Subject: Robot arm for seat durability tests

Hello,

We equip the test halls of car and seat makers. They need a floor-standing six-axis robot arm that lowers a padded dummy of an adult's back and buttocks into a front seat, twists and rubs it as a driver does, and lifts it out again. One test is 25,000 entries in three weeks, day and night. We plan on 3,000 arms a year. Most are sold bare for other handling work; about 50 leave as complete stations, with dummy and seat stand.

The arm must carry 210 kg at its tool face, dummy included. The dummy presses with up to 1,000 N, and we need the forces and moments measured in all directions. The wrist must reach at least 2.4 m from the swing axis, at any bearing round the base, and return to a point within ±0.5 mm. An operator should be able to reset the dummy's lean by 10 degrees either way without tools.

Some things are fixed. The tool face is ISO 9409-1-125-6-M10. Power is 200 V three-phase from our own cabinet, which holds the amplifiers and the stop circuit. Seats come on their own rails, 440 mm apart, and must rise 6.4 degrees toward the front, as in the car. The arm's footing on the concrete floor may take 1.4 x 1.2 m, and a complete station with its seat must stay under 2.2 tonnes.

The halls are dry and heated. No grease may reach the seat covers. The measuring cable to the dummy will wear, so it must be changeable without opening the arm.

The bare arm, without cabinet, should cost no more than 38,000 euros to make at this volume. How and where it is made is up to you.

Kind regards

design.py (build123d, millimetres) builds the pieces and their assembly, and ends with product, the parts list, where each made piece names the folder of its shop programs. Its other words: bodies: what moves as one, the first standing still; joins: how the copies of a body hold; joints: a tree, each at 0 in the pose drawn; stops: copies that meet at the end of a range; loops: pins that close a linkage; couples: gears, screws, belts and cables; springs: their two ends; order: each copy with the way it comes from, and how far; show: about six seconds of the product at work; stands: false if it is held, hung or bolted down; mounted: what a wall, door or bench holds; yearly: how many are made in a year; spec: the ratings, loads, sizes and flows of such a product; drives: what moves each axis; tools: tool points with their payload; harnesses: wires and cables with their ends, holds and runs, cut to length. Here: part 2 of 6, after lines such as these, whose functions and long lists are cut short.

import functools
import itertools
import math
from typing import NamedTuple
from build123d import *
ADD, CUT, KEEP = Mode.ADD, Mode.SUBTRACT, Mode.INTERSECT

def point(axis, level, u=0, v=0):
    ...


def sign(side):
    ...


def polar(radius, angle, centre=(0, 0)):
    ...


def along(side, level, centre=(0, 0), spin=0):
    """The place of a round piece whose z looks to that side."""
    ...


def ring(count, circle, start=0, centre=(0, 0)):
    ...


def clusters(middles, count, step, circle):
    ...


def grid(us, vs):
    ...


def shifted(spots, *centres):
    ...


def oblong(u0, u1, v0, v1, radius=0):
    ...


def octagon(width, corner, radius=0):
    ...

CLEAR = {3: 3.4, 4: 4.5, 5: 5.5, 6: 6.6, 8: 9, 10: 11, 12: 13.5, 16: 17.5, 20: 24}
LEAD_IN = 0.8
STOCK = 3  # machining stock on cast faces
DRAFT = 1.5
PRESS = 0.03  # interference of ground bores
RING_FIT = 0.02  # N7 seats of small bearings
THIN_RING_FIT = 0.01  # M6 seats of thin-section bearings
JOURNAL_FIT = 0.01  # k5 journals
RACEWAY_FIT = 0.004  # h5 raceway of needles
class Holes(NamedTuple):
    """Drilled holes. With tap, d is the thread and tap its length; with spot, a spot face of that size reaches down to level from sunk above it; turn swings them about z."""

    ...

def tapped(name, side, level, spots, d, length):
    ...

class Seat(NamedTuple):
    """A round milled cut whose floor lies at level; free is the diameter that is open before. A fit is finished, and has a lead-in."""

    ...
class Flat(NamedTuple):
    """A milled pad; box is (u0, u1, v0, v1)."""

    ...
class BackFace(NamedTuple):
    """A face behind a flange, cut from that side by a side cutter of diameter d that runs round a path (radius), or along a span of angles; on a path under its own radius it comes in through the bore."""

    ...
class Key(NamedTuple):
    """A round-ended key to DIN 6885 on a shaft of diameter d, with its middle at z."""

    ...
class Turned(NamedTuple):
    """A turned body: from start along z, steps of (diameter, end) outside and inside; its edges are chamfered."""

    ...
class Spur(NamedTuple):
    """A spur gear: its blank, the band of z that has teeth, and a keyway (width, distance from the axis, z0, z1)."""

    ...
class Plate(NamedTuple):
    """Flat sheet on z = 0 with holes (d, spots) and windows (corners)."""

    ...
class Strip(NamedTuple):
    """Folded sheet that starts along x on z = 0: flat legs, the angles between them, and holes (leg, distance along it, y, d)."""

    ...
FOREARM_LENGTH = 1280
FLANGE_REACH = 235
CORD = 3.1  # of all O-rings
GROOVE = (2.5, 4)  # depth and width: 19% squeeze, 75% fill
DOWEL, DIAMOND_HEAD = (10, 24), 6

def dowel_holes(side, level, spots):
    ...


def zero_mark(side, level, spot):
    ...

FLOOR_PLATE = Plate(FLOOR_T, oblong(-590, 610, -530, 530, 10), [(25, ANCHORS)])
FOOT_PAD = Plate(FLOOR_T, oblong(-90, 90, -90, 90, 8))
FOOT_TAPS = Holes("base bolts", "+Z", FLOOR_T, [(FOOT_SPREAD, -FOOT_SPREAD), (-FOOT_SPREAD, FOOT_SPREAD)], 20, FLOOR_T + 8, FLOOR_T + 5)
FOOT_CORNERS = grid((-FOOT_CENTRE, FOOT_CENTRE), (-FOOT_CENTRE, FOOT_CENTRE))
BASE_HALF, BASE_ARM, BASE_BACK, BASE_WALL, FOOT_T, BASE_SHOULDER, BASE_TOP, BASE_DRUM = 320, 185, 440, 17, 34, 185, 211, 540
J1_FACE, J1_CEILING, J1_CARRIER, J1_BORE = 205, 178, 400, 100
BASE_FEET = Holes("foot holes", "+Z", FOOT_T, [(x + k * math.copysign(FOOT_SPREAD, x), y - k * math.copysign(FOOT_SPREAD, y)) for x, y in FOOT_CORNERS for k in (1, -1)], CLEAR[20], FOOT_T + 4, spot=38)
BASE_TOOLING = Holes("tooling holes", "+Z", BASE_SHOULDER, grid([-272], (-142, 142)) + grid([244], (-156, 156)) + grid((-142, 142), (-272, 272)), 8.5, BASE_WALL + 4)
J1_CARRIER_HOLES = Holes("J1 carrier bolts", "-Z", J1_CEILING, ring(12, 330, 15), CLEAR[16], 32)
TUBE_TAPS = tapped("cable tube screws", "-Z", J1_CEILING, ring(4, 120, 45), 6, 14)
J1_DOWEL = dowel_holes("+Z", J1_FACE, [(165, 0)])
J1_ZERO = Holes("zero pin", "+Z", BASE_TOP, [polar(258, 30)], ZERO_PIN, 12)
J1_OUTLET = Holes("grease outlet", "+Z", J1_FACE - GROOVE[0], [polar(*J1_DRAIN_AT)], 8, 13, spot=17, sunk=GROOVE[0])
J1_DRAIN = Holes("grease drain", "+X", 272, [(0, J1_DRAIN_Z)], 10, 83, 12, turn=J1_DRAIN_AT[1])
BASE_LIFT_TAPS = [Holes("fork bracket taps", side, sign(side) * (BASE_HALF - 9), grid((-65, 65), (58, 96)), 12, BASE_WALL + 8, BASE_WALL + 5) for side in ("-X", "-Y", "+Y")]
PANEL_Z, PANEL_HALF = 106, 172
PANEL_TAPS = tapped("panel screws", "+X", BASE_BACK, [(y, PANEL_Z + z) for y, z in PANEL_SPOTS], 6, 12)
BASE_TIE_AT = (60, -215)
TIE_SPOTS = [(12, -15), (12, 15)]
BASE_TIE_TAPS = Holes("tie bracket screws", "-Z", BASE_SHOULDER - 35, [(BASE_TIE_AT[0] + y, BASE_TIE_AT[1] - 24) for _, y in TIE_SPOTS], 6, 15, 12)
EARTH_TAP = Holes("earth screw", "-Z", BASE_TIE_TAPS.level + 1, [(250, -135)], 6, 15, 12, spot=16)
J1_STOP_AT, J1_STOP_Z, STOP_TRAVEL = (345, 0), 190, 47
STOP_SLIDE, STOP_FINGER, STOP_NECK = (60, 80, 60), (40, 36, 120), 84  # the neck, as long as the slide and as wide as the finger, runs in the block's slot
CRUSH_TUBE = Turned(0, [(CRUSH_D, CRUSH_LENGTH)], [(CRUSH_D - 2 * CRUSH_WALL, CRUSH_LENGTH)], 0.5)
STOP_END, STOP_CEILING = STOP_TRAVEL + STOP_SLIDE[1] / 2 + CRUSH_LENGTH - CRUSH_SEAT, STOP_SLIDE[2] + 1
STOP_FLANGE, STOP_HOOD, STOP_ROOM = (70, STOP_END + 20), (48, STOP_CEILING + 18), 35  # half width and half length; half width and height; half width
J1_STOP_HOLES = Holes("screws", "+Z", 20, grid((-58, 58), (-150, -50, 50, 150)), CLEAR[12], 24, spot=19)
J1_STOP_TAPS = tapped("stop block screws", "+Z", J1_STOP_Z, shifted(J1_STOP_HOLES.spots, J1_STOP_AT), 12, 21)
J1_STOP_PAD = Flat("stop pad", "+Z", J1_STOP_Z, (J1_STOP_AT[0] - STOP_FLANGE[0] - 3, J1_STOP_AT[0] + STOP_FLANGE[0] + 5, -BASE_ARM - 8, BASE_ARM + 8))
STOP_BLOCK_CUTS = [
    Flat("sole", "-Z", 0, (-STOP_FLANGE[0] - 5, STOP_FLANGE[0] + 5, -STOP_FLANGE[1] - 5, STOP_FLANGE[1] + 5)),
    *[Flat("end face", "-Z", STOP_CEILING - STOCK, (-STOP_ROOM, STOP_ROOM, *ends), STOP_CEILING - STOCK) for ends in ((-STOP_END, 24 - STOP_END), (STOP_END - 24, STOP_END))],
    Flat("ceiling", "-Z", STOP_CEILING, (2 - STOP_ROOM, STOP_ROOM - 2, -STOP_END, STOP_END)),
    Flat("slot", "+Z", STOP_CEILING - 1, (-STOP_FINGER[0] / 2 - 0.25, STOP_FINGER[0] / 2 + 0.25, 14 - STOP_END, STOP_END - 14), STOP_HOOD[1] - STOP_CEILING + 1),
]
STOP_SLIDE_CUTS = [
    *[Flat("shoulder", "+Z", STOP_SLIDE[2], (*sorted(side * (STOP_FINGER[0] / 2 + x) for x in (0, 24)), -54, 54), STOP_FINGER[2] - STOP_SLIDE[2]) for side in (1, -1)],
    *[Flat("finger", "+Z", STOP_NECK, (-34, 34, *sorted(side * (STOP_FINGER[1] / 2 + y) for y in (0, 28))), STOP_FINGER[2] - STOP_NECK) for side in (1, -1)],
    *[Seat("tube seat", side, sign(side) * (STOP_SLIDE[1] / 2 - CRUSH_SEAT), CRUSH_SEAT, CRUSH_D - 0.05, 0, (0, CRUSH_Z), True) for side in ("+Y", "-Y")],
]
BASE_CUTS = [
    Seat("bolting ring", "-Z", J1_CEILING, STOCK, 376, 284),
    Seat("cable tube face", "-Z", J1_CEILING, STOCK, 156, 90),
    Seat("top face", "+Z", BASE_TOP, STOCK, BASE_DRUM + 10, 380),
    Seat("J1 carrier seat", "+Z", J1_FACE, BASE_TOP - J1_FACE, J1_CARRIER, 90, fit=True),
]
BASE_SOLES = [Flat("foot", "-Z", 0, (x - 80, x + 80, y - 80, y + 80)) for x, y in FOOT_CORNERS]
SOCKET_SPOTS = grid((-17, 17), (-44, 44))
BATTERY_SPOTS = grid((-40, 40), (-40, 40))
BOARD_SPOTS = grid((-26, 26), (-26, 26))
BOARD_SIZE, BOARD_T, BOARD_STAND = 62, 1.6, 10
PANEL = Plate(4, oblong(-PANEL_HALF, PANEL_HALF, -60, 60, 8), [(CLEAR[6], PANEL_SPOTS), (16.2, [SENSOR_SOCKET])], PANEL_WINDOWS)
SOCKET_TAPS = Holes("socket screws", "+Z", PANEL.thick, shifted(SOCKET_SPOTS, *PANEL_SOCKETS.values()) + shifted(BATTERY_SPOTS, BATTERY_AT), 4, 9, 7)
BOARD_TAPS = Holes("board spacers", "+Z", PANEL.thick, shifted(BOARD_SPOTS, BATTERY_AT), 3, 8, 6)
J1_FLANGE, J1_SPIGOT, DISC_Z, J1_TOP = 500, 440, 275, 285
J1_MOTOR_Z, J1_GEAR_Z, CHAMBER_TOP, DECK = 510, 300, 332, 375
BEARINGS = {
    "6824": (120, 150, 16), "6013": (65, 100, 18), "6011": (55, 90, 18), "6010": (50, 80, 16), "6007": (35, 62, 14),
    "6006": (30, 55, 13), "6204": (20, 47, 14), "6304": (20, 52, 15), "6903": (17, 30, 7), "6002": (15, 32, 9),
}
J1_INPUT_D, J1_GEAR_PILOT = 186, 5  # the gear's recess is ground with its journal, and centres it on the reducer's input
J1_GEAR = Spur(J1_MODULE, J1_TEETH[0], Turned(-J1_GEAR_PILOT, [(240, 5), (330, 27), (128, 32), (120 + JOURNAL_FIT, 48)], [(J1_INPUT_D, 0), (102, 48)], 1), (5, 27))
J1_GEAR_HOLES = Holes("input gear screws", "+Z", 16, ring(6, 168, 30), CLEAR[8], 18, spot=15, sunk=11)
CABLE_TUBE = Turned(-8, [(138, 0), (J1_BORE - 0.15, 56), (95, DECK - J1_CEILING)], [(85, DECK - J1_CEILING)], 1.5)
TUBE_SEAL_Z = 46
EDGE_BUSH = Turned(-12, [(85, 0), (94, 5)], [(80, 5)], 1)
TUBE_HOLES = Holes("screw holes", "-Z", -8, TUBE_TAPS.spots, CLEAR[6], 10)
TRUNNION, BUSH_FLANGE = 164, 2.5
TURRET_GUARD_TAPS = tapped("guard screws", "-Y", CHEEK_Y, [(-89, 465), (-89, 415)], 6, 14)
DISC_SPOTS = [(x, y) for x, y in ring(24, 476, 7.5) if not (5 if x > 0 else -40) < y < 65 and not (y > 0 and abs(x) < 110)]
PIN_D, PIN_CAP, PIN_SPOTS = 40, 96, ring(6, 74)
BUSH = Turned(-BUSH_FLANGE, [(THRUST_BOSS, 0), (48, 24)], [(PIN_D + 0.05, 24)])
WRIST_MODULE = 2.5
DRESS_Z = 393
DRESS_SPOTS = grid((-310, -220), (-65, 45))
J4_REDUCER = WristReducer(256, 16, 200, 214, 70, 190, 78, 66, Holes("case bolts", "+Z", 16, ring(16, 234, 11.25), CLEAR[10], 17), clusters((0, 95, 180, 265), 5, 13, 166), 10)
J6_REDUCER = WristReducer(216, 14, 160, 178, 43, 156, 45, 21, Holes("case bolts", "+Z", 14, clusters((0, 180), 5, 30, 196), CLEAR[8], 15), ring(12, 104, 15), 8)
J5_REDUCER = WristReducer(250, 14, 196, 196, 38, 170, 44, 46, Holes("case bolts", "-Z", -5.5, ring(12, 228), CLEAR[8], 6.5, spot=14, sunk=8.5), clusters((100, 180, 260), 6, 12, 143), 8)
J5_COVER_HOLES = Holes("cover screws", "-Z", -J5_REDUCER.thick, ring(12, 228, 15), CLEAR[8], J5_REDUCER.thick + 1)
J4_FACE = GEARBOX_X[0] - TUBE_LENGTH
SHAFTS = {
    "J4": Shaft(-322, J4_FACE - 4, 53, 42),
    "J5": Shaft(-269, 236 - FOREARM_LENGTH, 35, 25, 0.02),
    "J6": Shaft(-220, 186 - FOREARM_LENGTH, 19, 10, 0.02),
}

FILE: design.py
J4_INPUT = Turned(-42, [(J4_REDUCER.bore - 1, 66)], [(SHAFTS["J4"].d - PRESS, 4), (44, 66)])
CENTRE_GEARS = {  # from each gear's back, toward the wrist; each hub runs in a bearing and a seal inside the next gear
    "J4": Spur(WRIST_MODULE, 60, Turned(0, [(155, 20), (92, 32), (74, 62), (65 + JOURNAL_FIT, 92)], [(80, 16), (73, 18), (65, 26), (54, 41), (44, 46), (53 - PRESS, 92)]), (0, 20), SHAFTS["J4"].keyway(48, 92)),
    "J5": Spur(WRIST_MODULE, 48, Turned(0, [(125, 20), (64, 30), (57, 34), (50 + JOURNAL_FIT, 73)], [(55, 13), (49, 15), (42, 22), (33, 25), (27, 27), (35 - PRESS, 73)]), (0, 20), SHAFTS["J5"].keyway(29, 73)),
    "J6": Spur(WRIST_MODULE, 42, Turned(-17, [(15 + JOURNAL_FIT, -8), (20, -5), (34, 0), (110, 20), (36, 26), (30 + JOURNAL_FIT, 50)]), (0, 20), SHAFTS["J6"].keyway(6, 51)),
}
J6_GEAR_SOCKET = Holes("socket", "+Z", CENTRE_GEARS["J6"].blank.end, [(0, 0)], SHAFTS["J6"].d - PRESS, 46)
PINIONS = {  # from the motor's face
    "J4": Spur(WRIST_MODULE, 34, Turned(12, [(40, 84), (90, 108)], [(24, 40), (9, 99), (15, 108)]), (84, 108), (8, 15.3, 12, 37)),
    "J5": Spur(WRIST_MODULE, 32, Turned(12, [(40, 50), (85, 74)], [(24, 40), (9, 64), (15, 74)]), (50, 74), (8, 15.3, 12, 37)),
    "J6": Spur(WRIST_MODULE, 38, Turned(12, [(40, 24), (100, 48)], [(24, 40), (9, 48)]), (24, 48), (8, 15.3, 12, 37)),
}

# ---------------------------------------------------------------- wrist (its centre at the origin, J5 along y, elbow toward +x)
NECK_END = FOREARM_LENGTH + J4_FACE - J4_REDUCER.output
NECK_FLANGE, NECK_FLANGE_X, HUB_D, HUB_Y, J5_DISC, J5_FACE = 224, 254, 124, 62, 190, 106
NOTCH_X, NOTCH_Z, INNER_BEARING = 168, 44, 38
J4_CARRIER_HOLES = Holes("J4 carrier bolts", "-X", NECK_FLANGE_X, J4_REDUCER.carrier_spots, CLEAR[10], 44)
J5_CARRIER_TAPS = Holes("J5 carrier bolts", "+Y", HUB_Y, J5_REDUCER.carrier_spots, 8, 26, 23)
J5_DOWELS = dowel_holes("+Y", HUB_Y, ring(1, 143, 22))  # under the neck, where no bolt finds room
NECK_PAD = (NECK_FLANGE_X + 10, NECK_END + 4, -40, 40)
NECK_PAD_TAPS = [tapped("equipment taps", side, sign(side) * (NECK_FLANGE / 2 + 1), grid([NECK_END - 14], (-30, 30)), 8, 12) for side in ("+Y", "-Y")]
WRIST_PORTS = [Holes("mitre room grease port", side, sign(side) * HUB_D / 2, [(0, 0)], 10, 28, 12) for side in ("-X", "+Z")]
WRIST_MARKS = [zero_mark("+Z", NECK_FLANGE / 2, (NECK_END + 3, 0)), zero_mark("+Z", J5_DISC / 2, (0, HUB_Y))]
CARTRIDGE_X = 278
CARTRIDGE = Turned(58, [(70, 215), (75.86, CARTRIDGE_X), (106, 286)], [(62 - RING_FIT, 72), (54, 150), (62 - RING_FIT, 164), (64, 286)])
CARTRIDGE_HOLES = Holes("screw holes", "+Z", CARTRIDGE.end, ring(4, 92, 45), CLEAR[6], 10)
SHIM = 0.5  # behind each mitre gear; it is chosen at assembly to set the mesh
SMALL_MITRE_SEAT, LARGE_MITRE_SEAT = 34, 58
SMALL_MITRE_KEY, LARGE_MITRE_KEY = Key(5, 14, 15, 25), Key(6, 14, 35, 49)
# The J6 mitre gear's shaft runs on needles (7.9 kN for its 860 N) and pushes on a thrust bearing, both on the J5 pinion shaft's nose
NEEDLE_BEARING, THRUST_BEARING = (17, 23, 12), (17, 30, 5.75)
PINION_NOSE = SMALL_MITRE_SEAT + THRUST_BEARING[2]
PINION_SHAFTS = {  # blank, the mitre gear's key, the socket's keyway
    "J5": (Turned(PINION_NOSE, [(35 + JOURNAL_FIT, 164), (42, 168), (48, 282)], [(NEEDLE_BEARING[1] - THIN_RING_FIT, PINION_NOSE + NEEDLE_BEARING[2]), (21.5, 170), (30 - THIN_RING_FIT, 177), (32, 234), (35, 282)], 0.3), LARGE_MITRE_KEY, SHAFTS["J5"].keyway(236, 282)),
    "J6": (Turned(16, [(15, SMALL_MITRE_SEAT), (NEEDLE_BEARING[0] - RACEWAY_FIT, 170), (17 + JOURNAL_FIT, 177), (20, 179), (30, 232)], edge=0.3), SMALL_MITRE_KEY, SHAFTS["J6"].keyway(186, 233)),
}
J6_SOCKET = Holes("socket", "+Z", PINION_SHAFTS["J6"][0].end, [(0, 0)], SHAFTS["J6"].d, 48)
WRIST_CUTS = [
    Seat("flange face", "+X", NECK_END + 7, 5, 236, 64),
    Seat("J4 carrier seat", "+X", NECK_END, 7, J4_REDUCER.carrier, 64, fit=True),
    Seat("cartridge recess", "+X", CARTRIDGE_X, NECK_END - CARTRIDGE_X, 108, 68),
    Seat("cartridge seat", "+X", 212, CARTRIDGE_X - 212, 76, 70, fit=True),
    BackFace("bolt seats", "+X", NECK_FLANGE_X, 125, 136.5),
    Seat("disc face", "+Y", HUB_Y + 4, 5, 200, 66),
    Seat("J5 carrier seat", "+Y", HUB_Y, 4, J5_REDUCER.carrier, 66, fit=True),
    Seat("hub face", "-Y", -HUB_Y, 5, 132),
    Seat("cross shaft bearing seat", "-Y", -INNER_BEARING, HUB_Y - INNER_BEARING, BEARINGS["6204"][1], fit=True),
    Seat("mitre gear passage", "-Y", -32, 6, 45),
    *[Flat("equipment pad", holes.side, holes.level, (NECK_PAD[0] - 8, NECK_PAD[1] + 8, -52, 52), STOCK + 1) for holes in NECK_PAD_TAPS],
]
CARTRIDGE_TAPS = tapped("cartridge screws", "+X", CARTRIDGE_X, CARTRIDGE_HOLES.spots, 6, 14)
# The large mitre gear is keyed and only 0.02 tight, which closes the needle bearing's seat under it from 22.99 to 22.981, the middle of N6.
LARGE_MITRE = (3, 22, 13, 35 - THIN_RING_FIT, 27, 50, LARGE_MITRE_SEAT - SHIM, 6, 20.3)  # module, teeth, face, bore, front, hub, back, key, keyway's top
SMALL_MITRE = (2.5, 16, 8, 15 - PRESS, 16, 27, SMALL_MITRE_SEAT - SHIM, 5, 9.6)
# No anvil reaches behind the J6 reducer's input shaft, so its mitre gear slides on and is clamped by a screw and a large washer
J6_INPUT_TAP, MITRE_WASHER = tapped("mitre gear screw", "-Z", SMALL_MITRE[4] + 0.5, [(0, 0)], 6, 12), 18
SIDE_MODULE, SIDE_TEETH = 2, (60, 48)
LAY_AT = (0, -SIDE_MODULE * sum(SIDE_TEETH) / 2)
LAY_CORE = 40
CASE_Y, J5_RING, J5_RING_Y, J6_FACE = (-124, -66), 266, (68, 119.5), -168  # the tilting housing, whose rim stays clear of the round cover; the tool looks toward -z
SIDE_CASE = oblong(-72, 72, J6_FACE, 72, 44)
SIDE_FLOOR = -94
TILT_RIB = [(-14, -100, 4), (14, -100, 4), (40, -146), (-40, -146)]  # from the lay shaft's hood to the J5 ring: it keeps the cross shaft's bearings in line
SIDE_SPOTS = grid((-53, 53), [53]) + grid((-61, 61), [-58]) + grid((-52, 52), [-149])
SIDE_COVER = Plate(8, SIDE_CASE, [(CLEAR[6], SIDE_SPOTS)])
SIDE_GASKET = Plate(1, SIDE_CASE, [(7, SIDE_SPOTS)], [[(-64, 64, 62), (-64, -30, 20), (-40, -58, 10), (-52, -85, 20), (-52, -160, 50), (52, -160, 50), (52, -85, 20), (40, -58, 10), (64, -30, 20), (64, 64, 62)]])
GASKET_SQUEEZED = 0.8
SIDE_PLUGS = Holes("grease plugs", "+Z", SIDE_COVER.thick - 1, [(-36, 14), (36, 14), (0, -146)], 10, 13, 10, spot=22, sunk=1)
RETAINER_SPOTS = ring(3, 62, 90)
RETAINER = Plate(2, [(0, 0, 37)], [(41, [(0, 0)]), (CLEAR[4], RETAINER_SPOTS)])
OUTER_BEARING = -SIDE_FLOOR - BEARINGS["6304"][2]
CROSS_SEALS = {"Mitre room": ((28, 47, 7), "+Z", 54), "Side case": ((28, 52, 7), "-Z", 75)}  # on the cross shaft's collar, at each side of the gap that it crosses
CROSS_SHAFT = Turned(16, [(15, SMALL_MITRE_SEAT), (20.011, 52), (28, OUTER_BEARING), (20.011, 123)])  # bearing seats k5; the outer rings slide in H7 seats
CLIP_GROOVE = (19, 120, 121.3)  # DIN 471 20 x 1.2
CROSS_KEYS = [SMALL_MITRE_KEY, Key(6, 22, 20, 107)]
SIDE_GEARS = [Spur(SIDE_MODULE, z, Turned(-SIDE_FLOOR, [(28, 102), (SIDE_MODULE * (z + 2), 120)], [(20.04, 120)]), (102, 120), (6, 12.8, -SIDE_FLOOR, 120)) for z in SIDE_TEETH]
TILT_CUTS = [
    Seat("ring face", "+Y", J5_RING_Y[1], STOCK, J5_RING + 10, 236),
    Seat("J5 flange seat", "+Y", J5_FACE, J5_RING_Y[1] - J5_FACE, J5_REDUCER.flange + 1, 184),
    Seat("J5 case bore", "+Y", J5_RING_Y[0] - 1, J5_FACE - J5_RING_Y[0] + 1, J5_REDUCER.pilot, 186, fit=True),
    Seat("cross gear room", "-Y", SIDE_FLOOR, SIDE_FLOOR - CASE_Y[0], 128),
    Seat("lay gear room", "-Y", SIDE_FLOOR, SIDE_FLOOR - CASE_Y[0], 104, 0, LAY_AT),
    Seat("seal passage", "-Y", CASE_Y[1] + 1, CASE_Y[1] + 1 - SIDE_FLOOR, BEARINGS["6204"][1] + 1),
    Seat("cross shaft seal and bearing seat", "-Y", CASE_Y[1] - 2, CASE_Y[1] - 2 - SIDE_FLOOR, BEARINGS["6304"][1], 46, fit=True),
    Seat("lay shaft outer bearing seat", "-Y", 1 - OUTER_BEARING, 1 - OUTER_BEARING - SIDE_FLOOR, BEARINGS["6304"][1], LAY_CORE - 2, LAY_AT, True),
    Seat("J6 case face", "-Z", J6_FACE, STOCK, 232, 38),
    Seat("J6 case pilot", "-Z", J6_FACE + 11, 11, J6_REDUCER.pilot, 38, fit=True),
    Seat("J6 mitre room", "-Z", LAY_AT[1] - 8, LAY_AT[1] - J6_FACE - 19, 48, 40),
]
LAY_BORES = [
    Seat("lay shaft inner bearing seat", "-Y", -INNER_BEARING, OUTER_BEARING - 1 - INNER_BEARING, BEARINGS["6204"][1], LAY_CORE - 2, LAY_AT, True),
    Seat("lay mitre room", "-Y", -12, INNER_BEARING - 12, 45.5, LAY_CORE - 2, LAY_AT),
]
TILT_SIDE_FACE = Flat("side cover face", "-Y", CASE_Y[0], (-80, 80, J6_FACE - 8, 80))
TILT_HOLES = [
    tapped("J5 case bolts and cover screws", "+Y", J5_FACE, J5_REDUCER.case_holes.spots + J5_COVER_HOLES.spots, 8, 21),
    tapped("side cover screws", "-Y", CASE_Y[0], SIDE_SPOTS, 6, 14),
    tapped("retainer screws", "-Y", SIDE_FLOOR, shifted(RETAINER_SPOTS, (0, 0), LAY_AT), 4, 10),
    tapped("J6 case bolts", "-Z", J6_FACE, J6_REDUCER.case_holes.spots, 8, 18),
]
TILT_PORTS = [Holes("J6 grease port", side, sign(side) * 54, [(0, -124)], 10, 36, 12) for side in ("+X", "-X")]
TILT_MARK = zero_mark("-Y", J5_RING_Y[0], (-103, 0))
ROUND_COVER = Turned(0, [(264, 14), (196, 19)], edge=2)
ROUND_COVER_HOLES = Holes("screw holes", "+Z", 5.5, J5_COVER_HOLES.spots, CLEAR[8], 7.5, spot=17, sunk=8.5)
ROUND_COVER_PLUG = Holes("grease plug", "+Z", ROUND_COVER.end - 3, [(0, 0)], 10, 22, 19, spot=26)
FLANGE_T = FLANGE_REACH + J6_FACE - J6_REDUCER.output
TOOL_FLANGE = Turned(-FLANGE_T, [(160, 0)], [(50, -8), (80, 0)], 1)  # ISO 9409-1-125-6-M10
FLANGE_HOLES = Holes("carrier bolts", "+Z", -9, J6_REDUCER.carrier_spots, CLEAR[8], 15, spot=15, sunk=9)
FLANGE_TAPS = Holes("tool bolts", "+Z", 0, ring(6, 125), 10, FLANGE_T + 6, FLANGE_T + 3)
FLANGE_PIN_ANGLE = 30
FLANGE_DOWEL = Holes("dowel", "+Z", 0, ring(1, 125, FLANGE_PIN_ANGLE), DOWEL[0], 12)
FLANGE_MARK = zero_mark("+Y", TOOL_FLANGE.outside[0][0] / 2, (0, 5 - FLANGE_T))

# ---------------------------------------------------------------- tool (flange on z = 0) and dummy (its back toward +x)
ADAPTER = Turned(-6, [(79.96, 0), (220, 22)], [(50, 22)], 1)
ADAPTER_HOLES = Holes("tool bolts", "+Z", 11, FLANGE_TAPS.spots, CLEAR[10], 13, spot=17.5, sunk=11)
CELL_HOLES = Holes("load cell screws", "+Z", 12, ring(8, 196, 22.5), CLEAR[8], 13)
ADAPTER_TAPS = Holes("load cell screws", "+Z", ADAPTER.end, CELL_HOLES.spots, 8, 28, 25)
CELL_D, CELL_H = 178, 64
YOKE_SPOTS = grid((-30, 30), (-45, 45))
CELL_TAPS = tapped("yoke bolts", "+Z", CELL_H, YOKE_SPOTS, 10, 20)
DUMMY_LEAN = 21  # between the tool's axis and the dummy's back
YOKE = (90, 230, 60)
YOKE_Z = ADAPTER.end + CELL_H + YOKE[2] / 2
YOKE_HOLES = Holes("load cell bolts", "+Z", YOKE[2] / 2, YOKE_SPOTS, CLEAR[10], YOKE[2] + 2)
# The side bars swing on the spigots of the swivel discs. The handle is screwed through the near bar, its point enters one of the index holes
# in the cheek on the yoke, and the end of its thread then presses on the cheek, which takes the play out of the swivel.
INDEX_RADIUS, INDEX_STEP, INDEX_COUNT, INDEX_D = 165, 10, 3, 12
SWIVEL_RANGE, SWIVEL_STOP = INDEX_STEP * (INDEX_COUNT // 2), 80
STOP_REACH = SWIVEL_STOP * math.sin(math.radians(SWIVEL_RANGE)) + DOWEL[0] / 2
INDEX_SPOTS = grid((-31, 31), (-16, 16))
INDEX_CHEEK = Plate(20, [(-48, -40, 20), (48, -40, 20), (52, INDEX_RADIUS + 18, 20), (-52, INDEX_RADIUS + 18, 20)], [(PIN_D - 4, [(0, 0)])], [oblong(-STOP_REACH, STOP_REACH, SWIVEL_STOP - 13, SWIVEL_STOP + 11, 5)])
INDEX_BORE = Seat("spigot bore", "+Z", -1, INDEX_CHEEK.thick + 1, PIN_D, PIN_D - 4, fit=True)
INDEX_BOLTS = Holes("yoke bolts", "+Z", 7, INDEX_SPOTS, CLEAR[12], 9, spot=20, sunk=13)
INDEX_HOLES = Holes("index holes", "+Z", INDEX_CHEEK.thick, clusters([90], INDEX_COUNT, INDEX_STEP, 2 * INDEX_RADIUS), INDEX_D, INDEX_CHEEK.thick + 2)
YOKE_TAPS = [tapped(name, side, sign(side) * YOKE[1] / 2, *thread) for side in ("+Y", "-Y") for name, *thread in (("cheek bolts", INDEX_SPOTS, 12, 32), ("swivel bolt", [(0, 0)], 16, 36))]
BAR_LENGTH, BAR_T, BAR_SPAN = 500, 20, 280
BAR_TIES = (205, 340)
HIP_CIRCLE = 44
HIP_SPOTS = ring(4, HIP_CIRCLE, 45 + DUMMY_LEAN, (0, BAR_LENGTH))
BAR_BORE = Seat("bush seat", "+Z", -1, BAR_T + 1, BUSH.outside[1][0], 44, fit=True)
SIDE_BAR = Plate(BAR_T, [(-48, -48, 40), (48, -48, 40), (36, BAR_LENGTH + 35, 27), (-36, BAR_LENGTH + 35, 27)], [(BAR_BORE.free, [(0, 0)]), (CLEAR[12], HIP_SPOTS), (6, grid((-8, 8), BAR_TIES))])
HANDLE_TAP = Holes("handle", "-Z", 0, [(0, INDEX_RADIUS)], 16, BAR_T + 8, BAR_T + 4)
CONDUIT_ARM_Y, CONDUIT_ARM_REACH, CONDUIT_ARM_SPOTS = 345, 355, grid((-22, 22), [0])  # the arm holds the conduit's end behind the dummy
CONDUIT_ARM = Plate(12, [(36, -30, 8), (36, 30, 8), (-CONDUIT_ARM_REACH - 22, 22, 16), (-CONDUIT_ARM_REACH - 22, -22, 16)], [(CLEAR[10], CONDUIT_ARM_SPOTS)])
CONDUIT_ARM_TAP = Holes("conduit holder", "+Z", CONDUIT_ARM.thick, [(-CONDUIT_ARM_REACH, 0)], 12, CONDUIT_ARM.thick + 7, CONDUIT_ARM.thick + 4)
BAR_ARM_TAPS = Holes("conduit arm screws", "+Z", BAR_T, shifted(CONDUIT_ARM_SPOTS, (0, CONDUIT_ARM_Y)), 10, BAR_T + 6, BAR_T + 3)
BAR_DOWEL = Holes("stop pin", "+Z", BAR_T, [(0, SWIVEL_STOP)], DOWEL[0], BAR_T + 2)
HANDLE_POINT, HANDLE_STAND, HANDLE_LENGTH, CROSS_PIN = 12, 2, 178, (8, 60)
HANDLE_THREAD = HANDLE_STAND + BAR_T + (BAR_SPAN - YOKE[1]) / 2 - INDEX_CHEEK.thick
HANDLE = Turned(-HANDLE_POINT - HANDLE_THREAD, [(INDEX_D - 0.1, -HANDLE_THREAD), (HANDLE_TAP.d, 0), (20, HANDLE_LENGTH)], edge=1)
HANDLE_HOLE = Holes("cross pin", "+Y", 10, [(0, HANDLE_LENGTH - 12)], CROSS_PIN[0], 23)
SWIVEL_FACE = BAR_SPAN / 2 + BAR_T + BUSH_FLANGE + 0.2
SWIVEL = Turned(YOKE[1] / 2 - SWIVEL_FACE, [(PIN_D - 0.03, 0), (150, 28), (110, 40)], [(CLEAR[16], 30), (32, 40)], 1)
HIP_DEEP, HIP = 130, 80
HIP_AT = polar(YOKE_Z + BAR_LENGTH, DUMMY_LEAN - 90)
HIP_BACK_HOLES = Holes("back plate screws", "-X", HIP_DEEP / 2 - HIP, grid((-90, -30, 30, 90), [0]), CLEAR[10], HIP + 2, spot=18, sunk=HIP_DEEP - HIP)
HIP_SEAT_HOLES = Holes("seat plate screws", "+Z", HIP / 2, grid([0], (-60, 0, 60)), CLEAR[10], HIP + 2)
HIP_TAPS = [tapped("side bar bolts", side, sign(side) * BAR_SPAN / 2, ring(4, HIP_CIRCLE, 45), 12, 24) for side in ("+Y", "-Y")]
PROBE_TAP = tapped("temperature probe", "-X", -HIP_DEEP / 2, [(-120, 10)], 10, 16)
PROBE = Turned(-12, [(10, 0), (20, 22), (15, 34)])
PAD_PLATE_T = 12
BACK_FORM_SPOTS, SEAT_FORM_SPOTS = grid((-117, 117), (75, 240, 405)), grid((-85, 0, 85), (-122, 75))
BACK_PLATE = Plate(PAD_PLATE_T, oblong(-140, 140, -14, 470, 30), [(CLEAR[8], BACK_FORM_SPOTS)], [oblong(-95, 95, 50, 420, 40)])
SEAT_PLATE = Plate(PAD_PLATE_T, oblong(-138, 88, -132, 132, 30), [(CLEAR[8], [(v, u) for u, v in SEAT_FORM_SPOTS])])  # it lies in the hollow of the pelvis
BACK_PLATE_TAPS = Holes("hip screws", "+Z", PAD_PLATE_T, HIP_BACK_HOLES.spots, 10, 18, 15)
SEAT_PLATE_TAPS = Holes("hip screws", "+Z", PAD_PLATE_T, HIP_SEAT_HOLES.spots, 10, 18, 15)
TORSO = [  # from the hip: height, half width, depth
    (-150, 70, 55), (-120, 140, 112), (-70, 192, 152), (0, 212, 170), (75, 201, 167), (145, 197, 162),
    (235, 230, 162), (335, 249, 164), (420, 250, 146), (472, 234, 112), (502, 204, 70), (516, 162, 32),
]
TORSO_ARCH = [(1, 0), (0.93, 0.45), (0.68, 0.82), (0.33, 0.97), (0, 1)]  # half a section, in shares of width and depth
TORSO_FOOT, PAD_GAP = -14, 4  # below its foot the torso is cut back at 45 degrees, and lies in a cup of the pelvis
PELVIS = [  # half the plan, from between the thighs to the spine: across, along, how far the rim rises there, and how far the underside does
    (0, -255, -12, 18), (45, -292, 5, 22), (115, -320, 14, 28), (188, -282, 12, 26), (222, -170, 14, 12),
    (246, -50, 28, 2), (258, 70, 48, 0), (224, 172, 10, 0), (128, 240, -22, 0), (0, 260, -34, 4),
]
PELVIS_WIDEST = 122
PELVIS_RIM = [(0, 0.73, 0.62, 0), (0, 0.78, 0.69, 0.7), (3, 0.85, 0.8, 1), (26, 0.925, 0.91, 0.8), (70, 0.98, 0.98, 0.42), (PELVIS_WIDEST, 1, 1, 0)]  # depth; shares of width, length and rise
PELVIS_SEAT = [(PELVIS_WIDEST, 1, 1, 0), (152, 0.98, 0.98, 0.4), (180, 0.9, 0.91, 0.8), (196, 0.76, 0.78, 0.8), (202, 0.58, 0.6, 0.42), (204, 0.38, 0.4, 0)]
BACK_SHELL = [(0, -22), (100, -19), (164, 8), (192, 78), (196, 172), (216, 290), (230, 412), (205, 486), (120, 507), (0, 510)]  # half outlines of the forms with their skin
SEAT_SHELL = [(0, -220), (100, -228), (185, -216), (222, -140), (248, 10), (236, 120), (140, 194), (0, 210)]
BACK_CROWN = [(0, 1), (0.3, 0.975), (0.56, 0.9), (0.76, 0.77), (0.9, 0.58), (0.97, 0.37), (1, 0.16)]  # share of the height, share of the outline
SEAT_CROWN = [(0, 0.78), (0.28, 0.94), (0.6, 1), (0.78, 0.955), (0.89, 0.84), (0.955, 0.69), (0.985, 0.53), (1, 0.37)]
SKIN, FORM_WALL, FORM_RIM = 18, 5, 26


class BodyForm(NamedTuple):
    """A hollow cast form under a skin of foam. Its rim comes up through the foam and is screwed to the plate."""

    half: list
    height: float
    crown: list
    rim: tuple
    taps: Holes
    slope: float = 0  # from here on it falls away at 45 degrees

    @property
    def opening(self):
        return oblong(*[edge + k * FORM_RIM for edge, k in zip(self.rim, (1, -1, 1, -1))], 15)

    @property
    def faces(self):
        u0, u1, v0, v1 = self.rim
        across, up = ([(a - 6, a + FORM_RIM + 10), (b - FORM_RIM - 10, b + 6)] for a, b in ((u0, u1), (v0, v1)))
        return [Flat("rim", "-Z", 0, box) for box in [(*u, v0, v1) for u in across] + [(u0, u1, *v) for v in up]]


BACK_FORM = BodyForm(BACK_SHELL, 150, BACK_CROWN, (-130, 130, 20, 455), tapped("plate screws", "-Z", 0, BACK_FORM_SPOTS, 8, 16))
SEAT_FORM = BodyForm(SEAT_SHELL, 198, SEAT_CROWN, (-130, 130, -135, 88), tapped("plate screws", "-Z", 0, SEAT_FORM_SPOTS, 8, 16), 110)

# ---------------------------------------------------------------- sheet brackets and dress pack
BEND_RADIUS = 3
CABLE_CLAMP = Strip(2.5, 50, [24, 42, 67, 42, 24], [90, -90, -90, 90], [(0, 10, y, CLEAR[6]) for y in (-13, 13)] + [(4, 14, y, CLEAR[6]) for y in (-13, 13)] + [(2, x, 0, 14) for x in (14, 53)])
TIE_BRACKET = Strip(3, 50, [30, 60], [90], [(0, x, y, CLEAR[6]) for x, y in TIE_SPOTS] + [(1, x, 0, 10) for x in (14, 50)])
TIE_HEIGHT = 38
SOCKET_HEIGHT = 28
SOCKET_BRACKET = TIE_BRACKET._replace(legs=[TIE_BRACKET.legs[0], 38], holes=[*TIE_BRACKET.holes[:2], (1, SOCKET_HEIGHT - TIE_BRACKET.thick - BEND_RADIUS, 0, 16.2)])
TURRET_GUARD_X, TURRET_GUARD_TIE = -161, (55, 55)
TURRET_GUARD = Strip(3, 160, [108, 36], [-90], [(0, x, TURRET_GUARD_X - TURRET_GUARD_TAPS.spots[0][0], CLEAR[6]) for x in (15, 65)] + [(0, TURRET_GUARD_TIE[0] + x, TURRET_GUARD_TIE[1], 10) for x in (-20, 20)])
ELBOW_GUARD = Strip(3, 104, [42, 90], [90], [(0, 12, y, CLEAR[6]) for y in (-30, 15)] + [(1, x, 0, 10) for x in (16, 54)])
CONDUIT_D, GUIDE_BORE, GUIDE_W, HOLDER_D, HOLDER_W, HOLDER_STAND = 79, 100, 56, 114, 38, 80
END_TURN = 63  # of the clamp on the conduit arm
BALL_D, BALL_STAND, BALL_TILT = 104, 70, 15  # the jaws of the two clamps on the rod are balls, locked with the conduit dipping toward the wrist
DRESS_T = 8
DRESS_FOOT = Plate(DRESS_T, oblong(-360, -200, -125, 65, 10), [(CLEAR[10], DRESS_SPOTS)])
TRUMPET_AT, TRUMPET_Y = (-285, 523), -105
TRUMPET_RISE = TRUMPET_AT[1] - DRESS_Z - DRESS_T
TRUMPET_SPOTS = ring(4, 134, 45)
DRESS_POST = Plate(DRESS_T, [(-74, -TRUMPET_RISE), (74, -TRUMPET_RISE), (76, 76, 74), (-76, 76, 74)], [(114.5, [(0, 0)])])
POST_TAPS = Holes("trumpet screws", "+Z", DRESS_T, TRUMPET_SPOTS, 6, 13, 10)
TRUMPET = Turned(-10, [(114, 0), (156, 24)], [(104, 24)], 2)
TRUMPET_JAWS = Turned(TRUMPET.start, [(TRUMPET.inside[0][0] + 0.1, TRUMPET.end)], [(CONDUIT_D, TRUMPET.end)], 3)
TRUMPET_HOLES = Holes("screw holes", "+Z", 17, TRUMPET_SPOTS, CLEAR[6], 19, spot=13, sunk=7)
WASHER_T = 1.6
SLEEVE_D, SLEEVE_WALL, DRESS_ROD_D, DRESS_ROD_WALL, DRESS_BEND = 50.8, 10, 30, 3, 60
SLEEVE_X = (-500, -83)
ROD_CAP = Turned(-12, [(DRESS_ROD_D - 2 * DRESS_ROD_WALL + 0.08, 0), (DRESS_ROD_D, 4)], edge=1)
ROD_Z = DRESS_Z + DRESS_T + SLEEVE_D / 2
SLEEVE_TAPS = Holes("lock screws", "+Z", SLEEVE_D / 2, [(-134, 0), (-450, 0)], 8, 17, 14)
ROD_HOLES = Holes("lock screws", "+Z", DRESS_ROD_D / 2, SLEEVE_TAPS.spots, CLEAR[8], 9)  # the screws pass one wall and press on the other
LOCK_SCREW = 50
ROD_CRANK = (-135, 100)
DRESS_ROD = [(96, 0, 0), (-530, 0, 0), (-1115, 0, -35), (-1170, *ROD_CRANK), (-1260, *ROD_CRANK)]  # from the sleeve's axis
ROD_CLIP_X, BALL_TURNS, CLIP_ROLL = (-700, -1235), (10, 55), 24
CLIP_TAP = Holes("clamp post", "+Z", 36, [(0, 0)], 12, 22, 22)

# ---------------------------------------------------------------- seat frame (base frame)
PROFILE, SLOT, SLOT_INSIDE, SLOT_LIP, SLOT_DEPTH = 90, 10, 20, 6, 12.5  # 45-series profile, slot 10
FRAME_X, FRAME_Y = (-650, -2750), (1085, 195, -455)
BEARER_X, BEARER_Y = (-1470, -1915), (-500, 1250)
SEAT_Y, SEAT_TRACK = 520, 440
FRAME_LIFT = 30
FRAME_TOP = FRAME_LIFT + 2 * PROFILE
FRAME_FEET_X, FOOT_EAR, FOOT_PLATE_T, FOOT_STUD = (-735, -1960, -2665), 95, 6, 28
FRAME_FEET = grid(FRAME_FEET_X, FRAME_Y)
SEAT_LUG_T, WEDGE_TAPS = 4, Holes("seat screws", "+Z", 20, [(-1870, 18), (-1515, 44)], 8, 26, 23)  # for the lugs under the seat's rails
WEDGE = Plate(20, [(-1940, 0), (-1445, 0), (-1445, 10), (-1495, 10), (-1495, 78), (-1890, 34), (-1890, 10), (-1940, 10)], windows=[[(-1790, 12, 5), (-1535, 12, 5), (-1535, 61, 5), (-1790, 33, 5)]])  # (x, height); it gives the seat its slope in the car
WEDGE_HOLES = Holes("bearer screws", "+Y", 10, grid(BEARER_X, [WEDGE.thick / 2]), CLEAR[10], 12)


# ---------------------------------------------------------------- modelling steps, used inside BuildPart
def plane(axis, level=0, centre=(0, 0)):
    base = {"X": Plane.YZ, "Y": Plane.XZ, "Z": Plane.XY}[axis[-1]]
    return Plane(point(axis, level, *centre), base.x_dir, base.z_dir)


def outline(corners):
    """A sketch through corners (u, v) or (u, v, radius); one corner alone is a circle."""
    with BuildSketch(mode=Mode.PRIVATE) as sketch:
        if len(corners) == 1:
            with Locations(corners[0][:2]):
                Circle(corners[0][2])
        else:
            turn = sum(a[0] * b[1] - a[1] * b[0] for a, b in zip(corners, [*corners[1:], corners[0]]))
            Polygon(*[c[:2] for c in corners][:: 1 if turn > 0 else -1], align=None)
            for u, v, radius in (c for c in corners if len(c) > 2 and c[2]):
                fillet(sketch.vertices().sort_by_distance((u, v, 0))[0], radius)
    return sketch.sketch


def belt(circles):
    """A sketch whose edge runs anticlockwise round circles (u, v, radius); a negative radius is a hollow."""
    runs = []
    for (u0, v0, r0), (u1, v1, r1) in zip(circles, [*circles[1:], circles[0]]):
        heading = math.degrees(math.atan2(v1 - v0, u1 - u0) - math.asin((r1 - r0) / math.hypot(u1 - u0, v1 - v0)))
        runs.append((polar(r0, heading - 90, (u0, v0)), polar(r1, heading - 90, (u1, v1)), polar(1, heading)))
    with BuildSketch(mode=Mode.PRIVATE) as sketch:
        with BuildLine():
            for (start, end, heading), following in zip(runs, [*runs[1:], runs[0]]):
                Line(start, end)
                TangentArc(end, following[0], tangent=heading)
        make_face()
    return sketch.sketch


def pad(shape, axis, start, end, mode=ADD, taper=0, rounds=(0, 0), centre=(0, 0)):
    """Extrudes corners or a sketch along an axis, and rounds the edges of its two ends."""
    sketch = outline(shape) if isinstance(shape, list) else shape
    with BuildPart(mode=Mode.PRIVATE) as block:
        face, toward = (plane(axis, start, centre) * sketch).face(), point(axis, end - start).normalized()
        extrude(face if face.normal_at().dot(toward) > 0 else -face, abs(end - start), taper=taper)
        for level, radius in zip((start, end), rounds):
            if radius:
                ends = block.faces().filter_by(plane(axis)).sort_by(Axis((0, 0, 0), toward))
                fillet(ends[0 if level == start else -1].edges(), radius)
    add(block.part, mode=mode)


def spin(corners, axis="Z", centre=(0, 0), mode=ADD):
    """Revolves corners (radius, level) about an axis."""
    with BuildPart(mode=Mode.PRIVATE) as body:
        revolve(Plane.XZ * outline(corners), Axis.Z)
    add(along("+" + axis[-1], 0, centre) * body.part, mode=mode)


def drum(d, axis, start, end, centre=(0, 0), mode=ADD, bore=0, rounds=(0, 0), taper=0):
    far = d / 2 - abs(end - start) * math.tan(math.radians(taper))
    spin([(bore / 2, start), (d / 2, start, rounds[0]), (far, end, rounds[1]), (bore / 2, end)], axis, centre, mode)


def cove(axis, start, end, corner, toward, radius):
    """Blends an inside corner that runs along an axis, and opens toward (+-1, +-1)."""
    a, b = (k * (radius + 1) for k in toward)
    pad([(0, 0, radius), (a, 0), (a, -0.2 * b), (-0.2 * a, -0.2 * b), (-0.2 * a, b), (0, b)], axis, start, end, centre=corner)


def drill(*patterns):
    for holes in patterns:
        r, mouth = holes.drill / 2, holes.sunk if holes.spot else 1
        corners = [(0, -holes.depth - (0.36 * r if holes.drill <= 25 else 0)), (r, -holes.depth)]
        if holes.tap:
            corners += [(r, -holes.tap), (holes.d / 2, -holes.tap)]
        corners += [(holes.d / 2, 0), (holes.spot / 2, 0), (holes.spot / 2, mouth)] if holes.spot else [(holes.d / 2, mouth)]
        with BuildPart(mode=Mode.PRIVATE) as bit:
            spin([*corners, (0, mouth)])
        with Locations(*holes.places):
            add(bit.part, mode=CUT)


def back_face(cut):
    with BuildSketch(mode=Mode.PRIVATE) as swept:
        if cut.span:
            with BuildLine(mode=Mode.PRIVATE) as path:
                CenterArc((0, 0), cut.path, cut.span[0], cut.span[1] - cut.span[0])
            SlotArc(path.wire(), cut.d)
        else:
            Circle(cut.path + cut.d / 2)
            if cut.path > cut.d / 2:
                Circle(cut.path - cut.d / 2, mode=CUT)
    pad(swept.sketch, cut.side, cut.level, cut.level - sign(cut.side) * cut.width, CUT, centre=cut.centre)


def mill(*cuts):
    for cut in cuts:
        if isinstance(cut, BackFace):
            back_face(cut)
            continue
        top = cut.level + sign(cut.side) * cut.height
        if isinstance(cut, Flat):
            pad(oblong(*cut.box, 10), cut.side, cut.level, top, CUT)
            continue
        r, inner, below = cut.d / 2, cut.spigot / 2, top - sign(cut.side) * LEAD_IN
        if cut.spigot:
            corners = [(inner, cut.level), (r, cut.level), (r, top), *([(inner - LEAD_IN, top), (inner, below)] if cut.fit else [(inner, top)])]
        else:
            corners = [(0, cut.level), (r, cut.level), *([(r, below), (r + LEAD_IN, top)] if cut.fit else [(r, top)]), (0, top)]
        spin(corners, cut.side, cut.centre, CUT)


def o_ring_groove(d, z):
    drum(d + 2, "Z", z - GROOVE[1] / 2, z + GROOVE[1] / 2, mode=CUT, bore=d - 2 * GROOVE[0])


def face_groove(d, z, side="+Z"):
    """Takes the O-ring of a seat d in a face that looks to that side."""
    middle = d - 2 * GROOVE[0] + CORD
    drum(middle + GROOVE[1], "Z", z - sign(side) * GROOVE[0], z, mode=CUT, bore=middle - GROOVE[1])


def key_slot(key):
    """A shaft's keyway on +x."""
    with BuildSketch(mode=Mode.PRIVATE) as slot:
        SlotOverall(key.length, key.width, rotation=90)
    pad(slot.sketch, "X", key.floor, key.floor + key.width, CUT, centre=(0, key.z))


def keyway(width, top, start, end):
    pad(oblong(0, top, -width / 2, width / 2), "Z", start, end, CUT)


def turned(body, *holes):
    with BuildPart() as piece:
        spin(body.corners)
        drill(*holes)
    return piece.part

def flat_face(sheet):
    with BuildSketch(mode=Mode.PRIVATE) as face:
        add(outline(sheet.corners))
        for d, spots in sheet.holes:
            with Locations(*spots):
                Circle(d / 2, mode=CUT)
        for window in sheet.windows:
            add(outline(window), mode=CUT)
    return face.sketch


def plate(sheet, *holes):
    with BuildPart() as piece:
        extrude(flat_face(sheet), sheet.thick)
        drill(*holes)
    return piece.part


def folded(strip):
    t, half, place, starts = strip.thick, strip.width / 2, Location(), []
    with BuildPart() as piece:
        for length, angle in zip(strip.legs, [*strip.angles, 0]):
            starts.append(place)
            extrude(place * outline(oblong(0, length, -half, half)), t)
            place = place * Pos(length, 0, 0)
            if angle:
                height = t + BEND_RADIUS if angle > 0 else -BEND_RADIUS
                hinge = Axis((0, 0, height), (0, -math.copysign(1, angle), 0)).located(place)
                revolve(place * (Plane.YZ * outline(oblong(-half, half, 0, t))), hinge, abs(angle))
                place = place * Pos(0, 0, height) * Rot(0, -angle, 0) * Pos(0, 0, -height)
        for leg, x, y, d in strip.holes:
            with Locations(starts[leg] * Pos(x, y, t / 2)):
                Cylinder(d / 2, t, mode=CUT)
    return piece.part


def tooth_flank(module, teeth, backlash):
    """Three points (radius, half the tooth's angle) of a 20 degree involute, from root or base circle to past the tip."""
    pitch = module * teeth / 2
    base = pitch * math.cos(math.radians(20))
    involute = lambda r: math.tan(math.acos(base / r)) - math.acos(base / r)
    low, high = max(base, pitch - 1.25 * module), pitch + 1.05 * module
    return [(r, math.degrees((math.pi * module / 2 - backlash) / (2 * pitch) + involute(pitch) - involute(r))) for r in (low, low + 0.4 * (high - low), high)]


BACKLASH = 0.15


def spur(gear, *holes):
    flank, root, step = tooth_flank(gear.module, gear.teeth, BACKLASH), gear.module * (gear.teeth / 2 - 1.25), 360 / gear.teeth
    sides = [[polar(r, a) for r, a in flank], [polar(r, step - a) for r, a in flank]]
    feet = [polar(root, flank[0][1]), polar(root, step - flank[0][1])] if flank[0][0] > root + 0.01 else []
    with BuildPart() as piece:
        spin(gear.blank.corners)
        with BuildSketch(mode=Mode.PRIVATE) as gap:
            with BuildLine():
                ThreePointArc(*sides[0])
                ThreePointArc(*sides[1])
                Polyline(sides[0][2], polar(flank[2][0] + 1, step / 2), sides[1][2])
                Polyline(sides[0][0], *feet, sides[1][0])
            make_face()
        with BuildSketch(Plane.XY.offset(gear.band[0])):
            with PolarLocations(0, gear.teeth):
                add(gap.sketch)
        extrude(amount=gear.band[1] - gear.band[0], mode=CUT)
        if gear.keyway:
            keyway(*gear.keyway)
        drill(*holes)
    return piece.part


def mitre(module, teeth, face, bore, front, hub, back, key, key_top):
    """A straight mitre gear with its apex at the origin, its hub toward +z and a tooth on +x."""
    cone, lean = module * teeth / math.sqrt(2), math.sqrt(0.5)
    toe = 1 - face / cone
    on_heel = lambda rise, share=1: ((cone + rise) * lean * share, (cone - rise) * lean * share)

    def heel_point(radius, angle):
        r, z = on_heel(radius - cone)
        return Vector(*polar(r, angle), z)

    flank = tooth_flank(module, teeth / lean, 2 * BACKLASH)
    flank = [(cone - 1.3 * module, flank[0][1]), flank[1], (cone + 1.1 * module, flank[2][1])]
    rays = [heel_point(r, a / lean) for r, a in flank] + [heel_point(cone + 2 * module, 180 / teeth)] + [heel_point(r, 360 / teeth - a / lean) for r, a in flank[::-1]]
    middle = heel_point(cone, 180 / teeth).normalized()
    with BuildPart(mode=Mode.PRIVATE) as gap:
        loft([Face(Wire.make_polygon([ray * (reach / ray.dot(middle)) for ray in rays])) for reach in (cone * toe - 2, cone + 2)], ruled=True)
    with BuildPart() as piece:
        heel, tip = on_heel(-1.8 * module), on_heel(module, toe)
        spin([(bore / 2, front), (tip[0] + tip[1] - front, front), tip, on_heel(module), heel, (hub / 2, heel[1]), (hub / 2, back - 2), (bore / 2 + 4, back), (bore / 2, back)])
        with PolarLocations(0, teeth):
            add(gap.part, mode=CUT)
        keyway(key, key_top, front - 3, back)
    return piece.part


def both_halves(half):
    """A closed outline from its half, and the distances along it."""
    edge = half + [(-u, *rest) for u, *rest in half[-2:0:-1]]
    return edge, [0, *itertools.accumulate(math.dist(a[:2], b[:2]) for a, b in zip(edge, edge[1:] + edge[:1]))]


def cushion(form, inset):
    """What lies inset under the surface of a crowned pad on z = 0."""
    edge, knots = both_halves(form.half)
    middle, widest = (form.half[0][1] + form.half[-1][1]) / 2, [share for _, share in form.crown].index(1)
    wide, long = 1 - inset / max(u for u, _ in edge), 1 - inset / (form.half[-1][1] - middle)
    with BuildPart(mode=Mode.PRIVATE) as piece:
        for sections in (form.crown[: widest + 1], form.crown[widest:]) if widest else [form.crown]:
            for rise, share in sections:
                with BuildSketch(Plane.XY.offset(inset + rise * (form.height - 2 * inset))):
                    with BuildLine():
                        add(Edge.make_spline([(u * wide * share, middle + (v - middle) * long * (0.35 + 0.65 * share)) for u, v in edge], periodic=True, parameters=knots))
                    make_face()
            loft()
        if form.slope:
            split(bisect_by=Plane((0, form.slope, 0), z_dir=(0, -1, 1)).offset(inset))
    return piece.part


# ---------------------------------------------------------------- floor plate and base
def make_floor_plate():
    return plate(FLOOR_PLATE)


def make_foot_pad():
    return plate(FOOT_PAD, FOOT_TAPS)


def base_cross(inset=0):
    """The base's plan: a box to each side and to the front, and the connector box behind."""
    a, b, back, r = BASE_ARM - inset, BASE_HALF - 8 - inset, BASE_BACK - 8 - inset, 28 - inset
    return [(a, -a), (back, -a, r), (back, a, r), (a, a), (a, b, r), (-a, b, r), (-a, a), (-b, a, r), (-b, -a, r), (-a, -a), (-a, -b, r), (a, -b, r)]


def stop_flange(more=0):
    a, b = (half + more for half in STOP_FLANGE)
    return oblong(-a, a, -b, b, 22)


@functools.cache
def base_outside():
    with BuildPart() as body:
        pad(octagon(2 * BASE_HALF, 55, 20), "Z", 0, FOOT_T + 2, taper=DRAFT, rounds=(0, 4))
        pad(oblong(0, BASE_BACK, -BASE_ARM - 8, BASE_ARM + 8, 30), "Z", 0, FOOT_T, taper=DRAFT, rounds=(0, 4))
        pad(base_cross(), "Z", 0, BASE_SHOULDER, taper=DRAFT, rounds=(0, 14))
        drum(BASE_DRUM + 16, "Z", 0, BASE_TOP + STOCK, taper=2, rounds=(0, 8))
        pad(stop_flange(2), "Z", BASE_SHOULDER - 35, J1_STOP_Z + STOCK, taper=DRAFT, centre=J1_STOP_AT)
        pad(oblong(-PANEL_HALF - 4, PANEL_HALF + 4, PANEL_Z - 64, PANEL_Z + 64, 10), "X", BASE_BACK - 25, BASE_BACK)
    return body.part


@functools.cache
def base_casting():
    with BuildPart() as casting:
        add(base_outside())
        pad(base_cross(BASE_WALL), "Z", 0, BASE_SHOULDER - BASE_WALL, CUT, DRAFT, (0, 6))
        drum(BASE_DRUM + 16 - 2 * BASE_WALL, "Z", 0, J1_CEILING + 6, mode=CUT, taper=2, rounds=(0, 8))
        drum(366, "Z", J1_CEILING - STOCK, J1_FACE, bore=294)
        drum(146, "Z", J1_CEILING - STOCK, J1_FACE)
        drum(J1_CARRIER - 12, "Z", J1_FACE + STOCK, BASE_TOP + 5, mode=CUT)
        drum(J1_BORE + 4, "Z", 150, BASE_TOP, mode=CUT)
        drum(26, "Z", BASE_SHOULDER - 0.5, BASE_TIE_TAPS.level, EARTH_TAP.spots[0], taper=3)
        pad(oblong(-28, 28, -40, -8, 6), "Z", BASE_TIE_TAPS.level, BASE_SHOULDER - 0.5, centre=BASE_TIE_AT)
        pad(oblong(-74, 74, -170, 170), "Z", J1_STOP_Z - 31, BASE_SHOULDER - 5, centre=J1_STOP_AT)
        pad(oblong(22 - PANEL_HALF, PANEL_HALF - 22, PANEL_Z - 52, PANEL_Z + 52, 6), "X", BASE_BACK - 40, BASE_BACK + 1, CUT)
        for x, y in FOOT_CORNERS:
            pad([polar(r, math.degrees(math.atan2(y, x)) + a) + (8,) for r, a in ((320, -11), (395, -7), (395, 7), (320, 11))], "Z", -STOCK, 1)
    return casting.part


def make_base():
    with BuildPart() as base:
        add(base_casting())
        mill(*BASE_SOLES, *BASE_CUTS, J1_STOP_PAD)
        drill(BASE_TOOLING, BASE_FEET, J1_CARRIER_HOLES, TUBE_TAPS, PANEL_TAPS, BASE_TIE_TAPS, EARTH_TAP, J1_STOP_TAPS, J1_OUTLET, J1_DRAIN, J1_DOWEL, J1_ZERO, *BASE_LIFT_TAPS)
    return base.part


def make_connector_panel():
    return plate(PANEL, SOCKET_TAPS, BOARD_TAPS)


def make_panel_socket(columns, rows, d):
    with BuildPart() as socket:
        pad(oblong(-23, 23, -50, 50, 4), "Z", 0, 4)
        pad(oblong(-21, 21, -38, 38, 5), "Z", 4, 28)
        pad(oblong(-17, 17, -35, 35, 3), "Z", -20, 0)
        pad(oblong(-17, 17, -34, 34, 3), "Z", 14, 28, CUT)
        with Locations((0, 0, 14)), GridLocations(30 / columns, 60 / rows, columns, rows):
            Hole(d / 2, 8)
        drill(Holes("screws", "+Z", 4, SOCKET_SPOTS, CLEAR[4], 5))
    return socket.part


def make_battery_box():
    with BuildPart() as box:
        pad(oblong(-58, 46, -46, 46, 5), "Z", 0, 4)
        pad(octagon(78, 12, 6), "Z", 4, 72, rounds=(0, 3))
        pad(oblong(-54, -40, -10, 10, 2), "Z", -8, 0)
        drill(Holes("screws", "+Z", 4, BATTERY_SPOTS, CLEAR[4], 5))
    return box.part


def make_battery_board():
    half = BOARD_SIZE / 2
    return plate(Plate(BOARD_T, oblong(-half, half, -half, half), [(3.2, BOARD_SPOTS)]))


SPACER_TAP = tapped("screw", "+Z", BOARD_STAND, [(0, 0)], 3, 6)


def make_board_spacer():
    with BuildPart() as spacer:
        pad(ring(6, 6.35), "Z", 0, BOARD_STAND)
        drum(3, "Z", -PANEL.thick, 0)
        drill(SPACER_TAP)
    return spacer.part


def stop_outside():
    (half, high), long = STOP_HOOD, STOP_FLANGE[1] - 0.5
    with BuildPart() as body:
        pad(stop_flange(), "Z", -STOCK, J1_STOP_HOLES.level + 2, taper=DRAFT)
        pad(oblong(-half, half, -long, long, 14), "Z", 0, high, taper=DRAFT, rounds=(0, 8))
    return body.part


def stop_casting():
    with BuildPart() as casting:
        add(stop_outside())
        pad(oblong(-STOP_ROOM, STOP_ROOM, 2 - STOP_END, STOP_END - 2, 12), "Z", -STOCK, STOP_CEILING - STOCK, CUT, DRAFT)
    return casting.part


def make_stop_block():
    with BuildPart() as block:
        add(stop_casting())
        mill(*STOP_BLOCK_CUTS)
        drill(J1_STOP_HOLES)
    return block.part


def make_stop_slide():
    with BuildPart() as slide:
        Box(*STOP_SLIDE[:2], STOP_FINGER[2], align=(Align.CENTER, Align.CENTER, Align.MIN))
        mill(*STOP_SLIDE_CUTS)
    return slide.part


def make_crush_tube():
    with BuildPart() as tube:
        spin(CRUSH_TUBE.corners)
    return tube.part


def make_cable_tube():
    with BuildPart() as tube:
        spin(CABLE_TUBE.corners)
        o_ring_groove(J1_BORE, TUBE_SEAL_Z)
        drill(TUBE_HOLES)
    return tube.part


def make_edge_bush():
    return turned(EDGE_BUSH)


# ---------------------------------------------------------------- J1 drive
J1_CASE_TAPS = tapped("case bolts", "+Z", DISC_Z, DISC_SPOTS, 12, 26)
J1_CARRIER_TAPS = tapped("carrier bolts", "-Z", J1_FACE, J1_CARRIER_HOLES.spots, 16, 30)
J1_INPUT_TAPS = Holes("gear screws", "+Z", J1_GEAR_Z, J1_GEAR_HOLES.spots, 8, 14, 13)


def make_j1_reducer_case():
    with BuildPart() as case:
        spin(Turned(BASE_TOP + 4, [(J1_SPIGOT + 20, 228), (J1_FLANGE, DISC_Z), (J1_SPIGOT - 0.05, J1_TOP)], [(J1_CARRIER, J1_TOP)], 1).corners)
        o_ring_groove(J1_SPIGOT, DISC_Z + 5)
        drill(J1_CASE_TAPS)
    return case.part


def make_j1_reducer_carrier():
    with BuildPart() as carrier:
        spin(Turned(J1_FACE, [(J1_CARRIER - 0.2, J1_TOP - 1)], [(J1_BORE, 240), (121, J1_TOP - 19), (140, J1_TOP - 17), (150 - PRESS, J1_TOP - 1)]).corners)
        drill(J1_CARRIER_TAPS, J1_DOWEL._replace(side="-Z"))
        drum(J1_OUTLET.d, "Z", J1_FACE, J1_TOP, J1_OUTLET.spots[0], CUT)
    return carrier.part


def make_j1_reducer_input():
    return turned(Turned(242, [(120, J1_TOP - 1), (128, J1_GEAR_Z - 13), (J1_INPUT_D - 0.02, J1_GEAR_Z)], [(102, J1_GEAR_Z)]), J1_INPUT_TAPS)


def make_j1_centre_gear():
    return spur(J1_GEAR, J1_GEAR_HOLES)
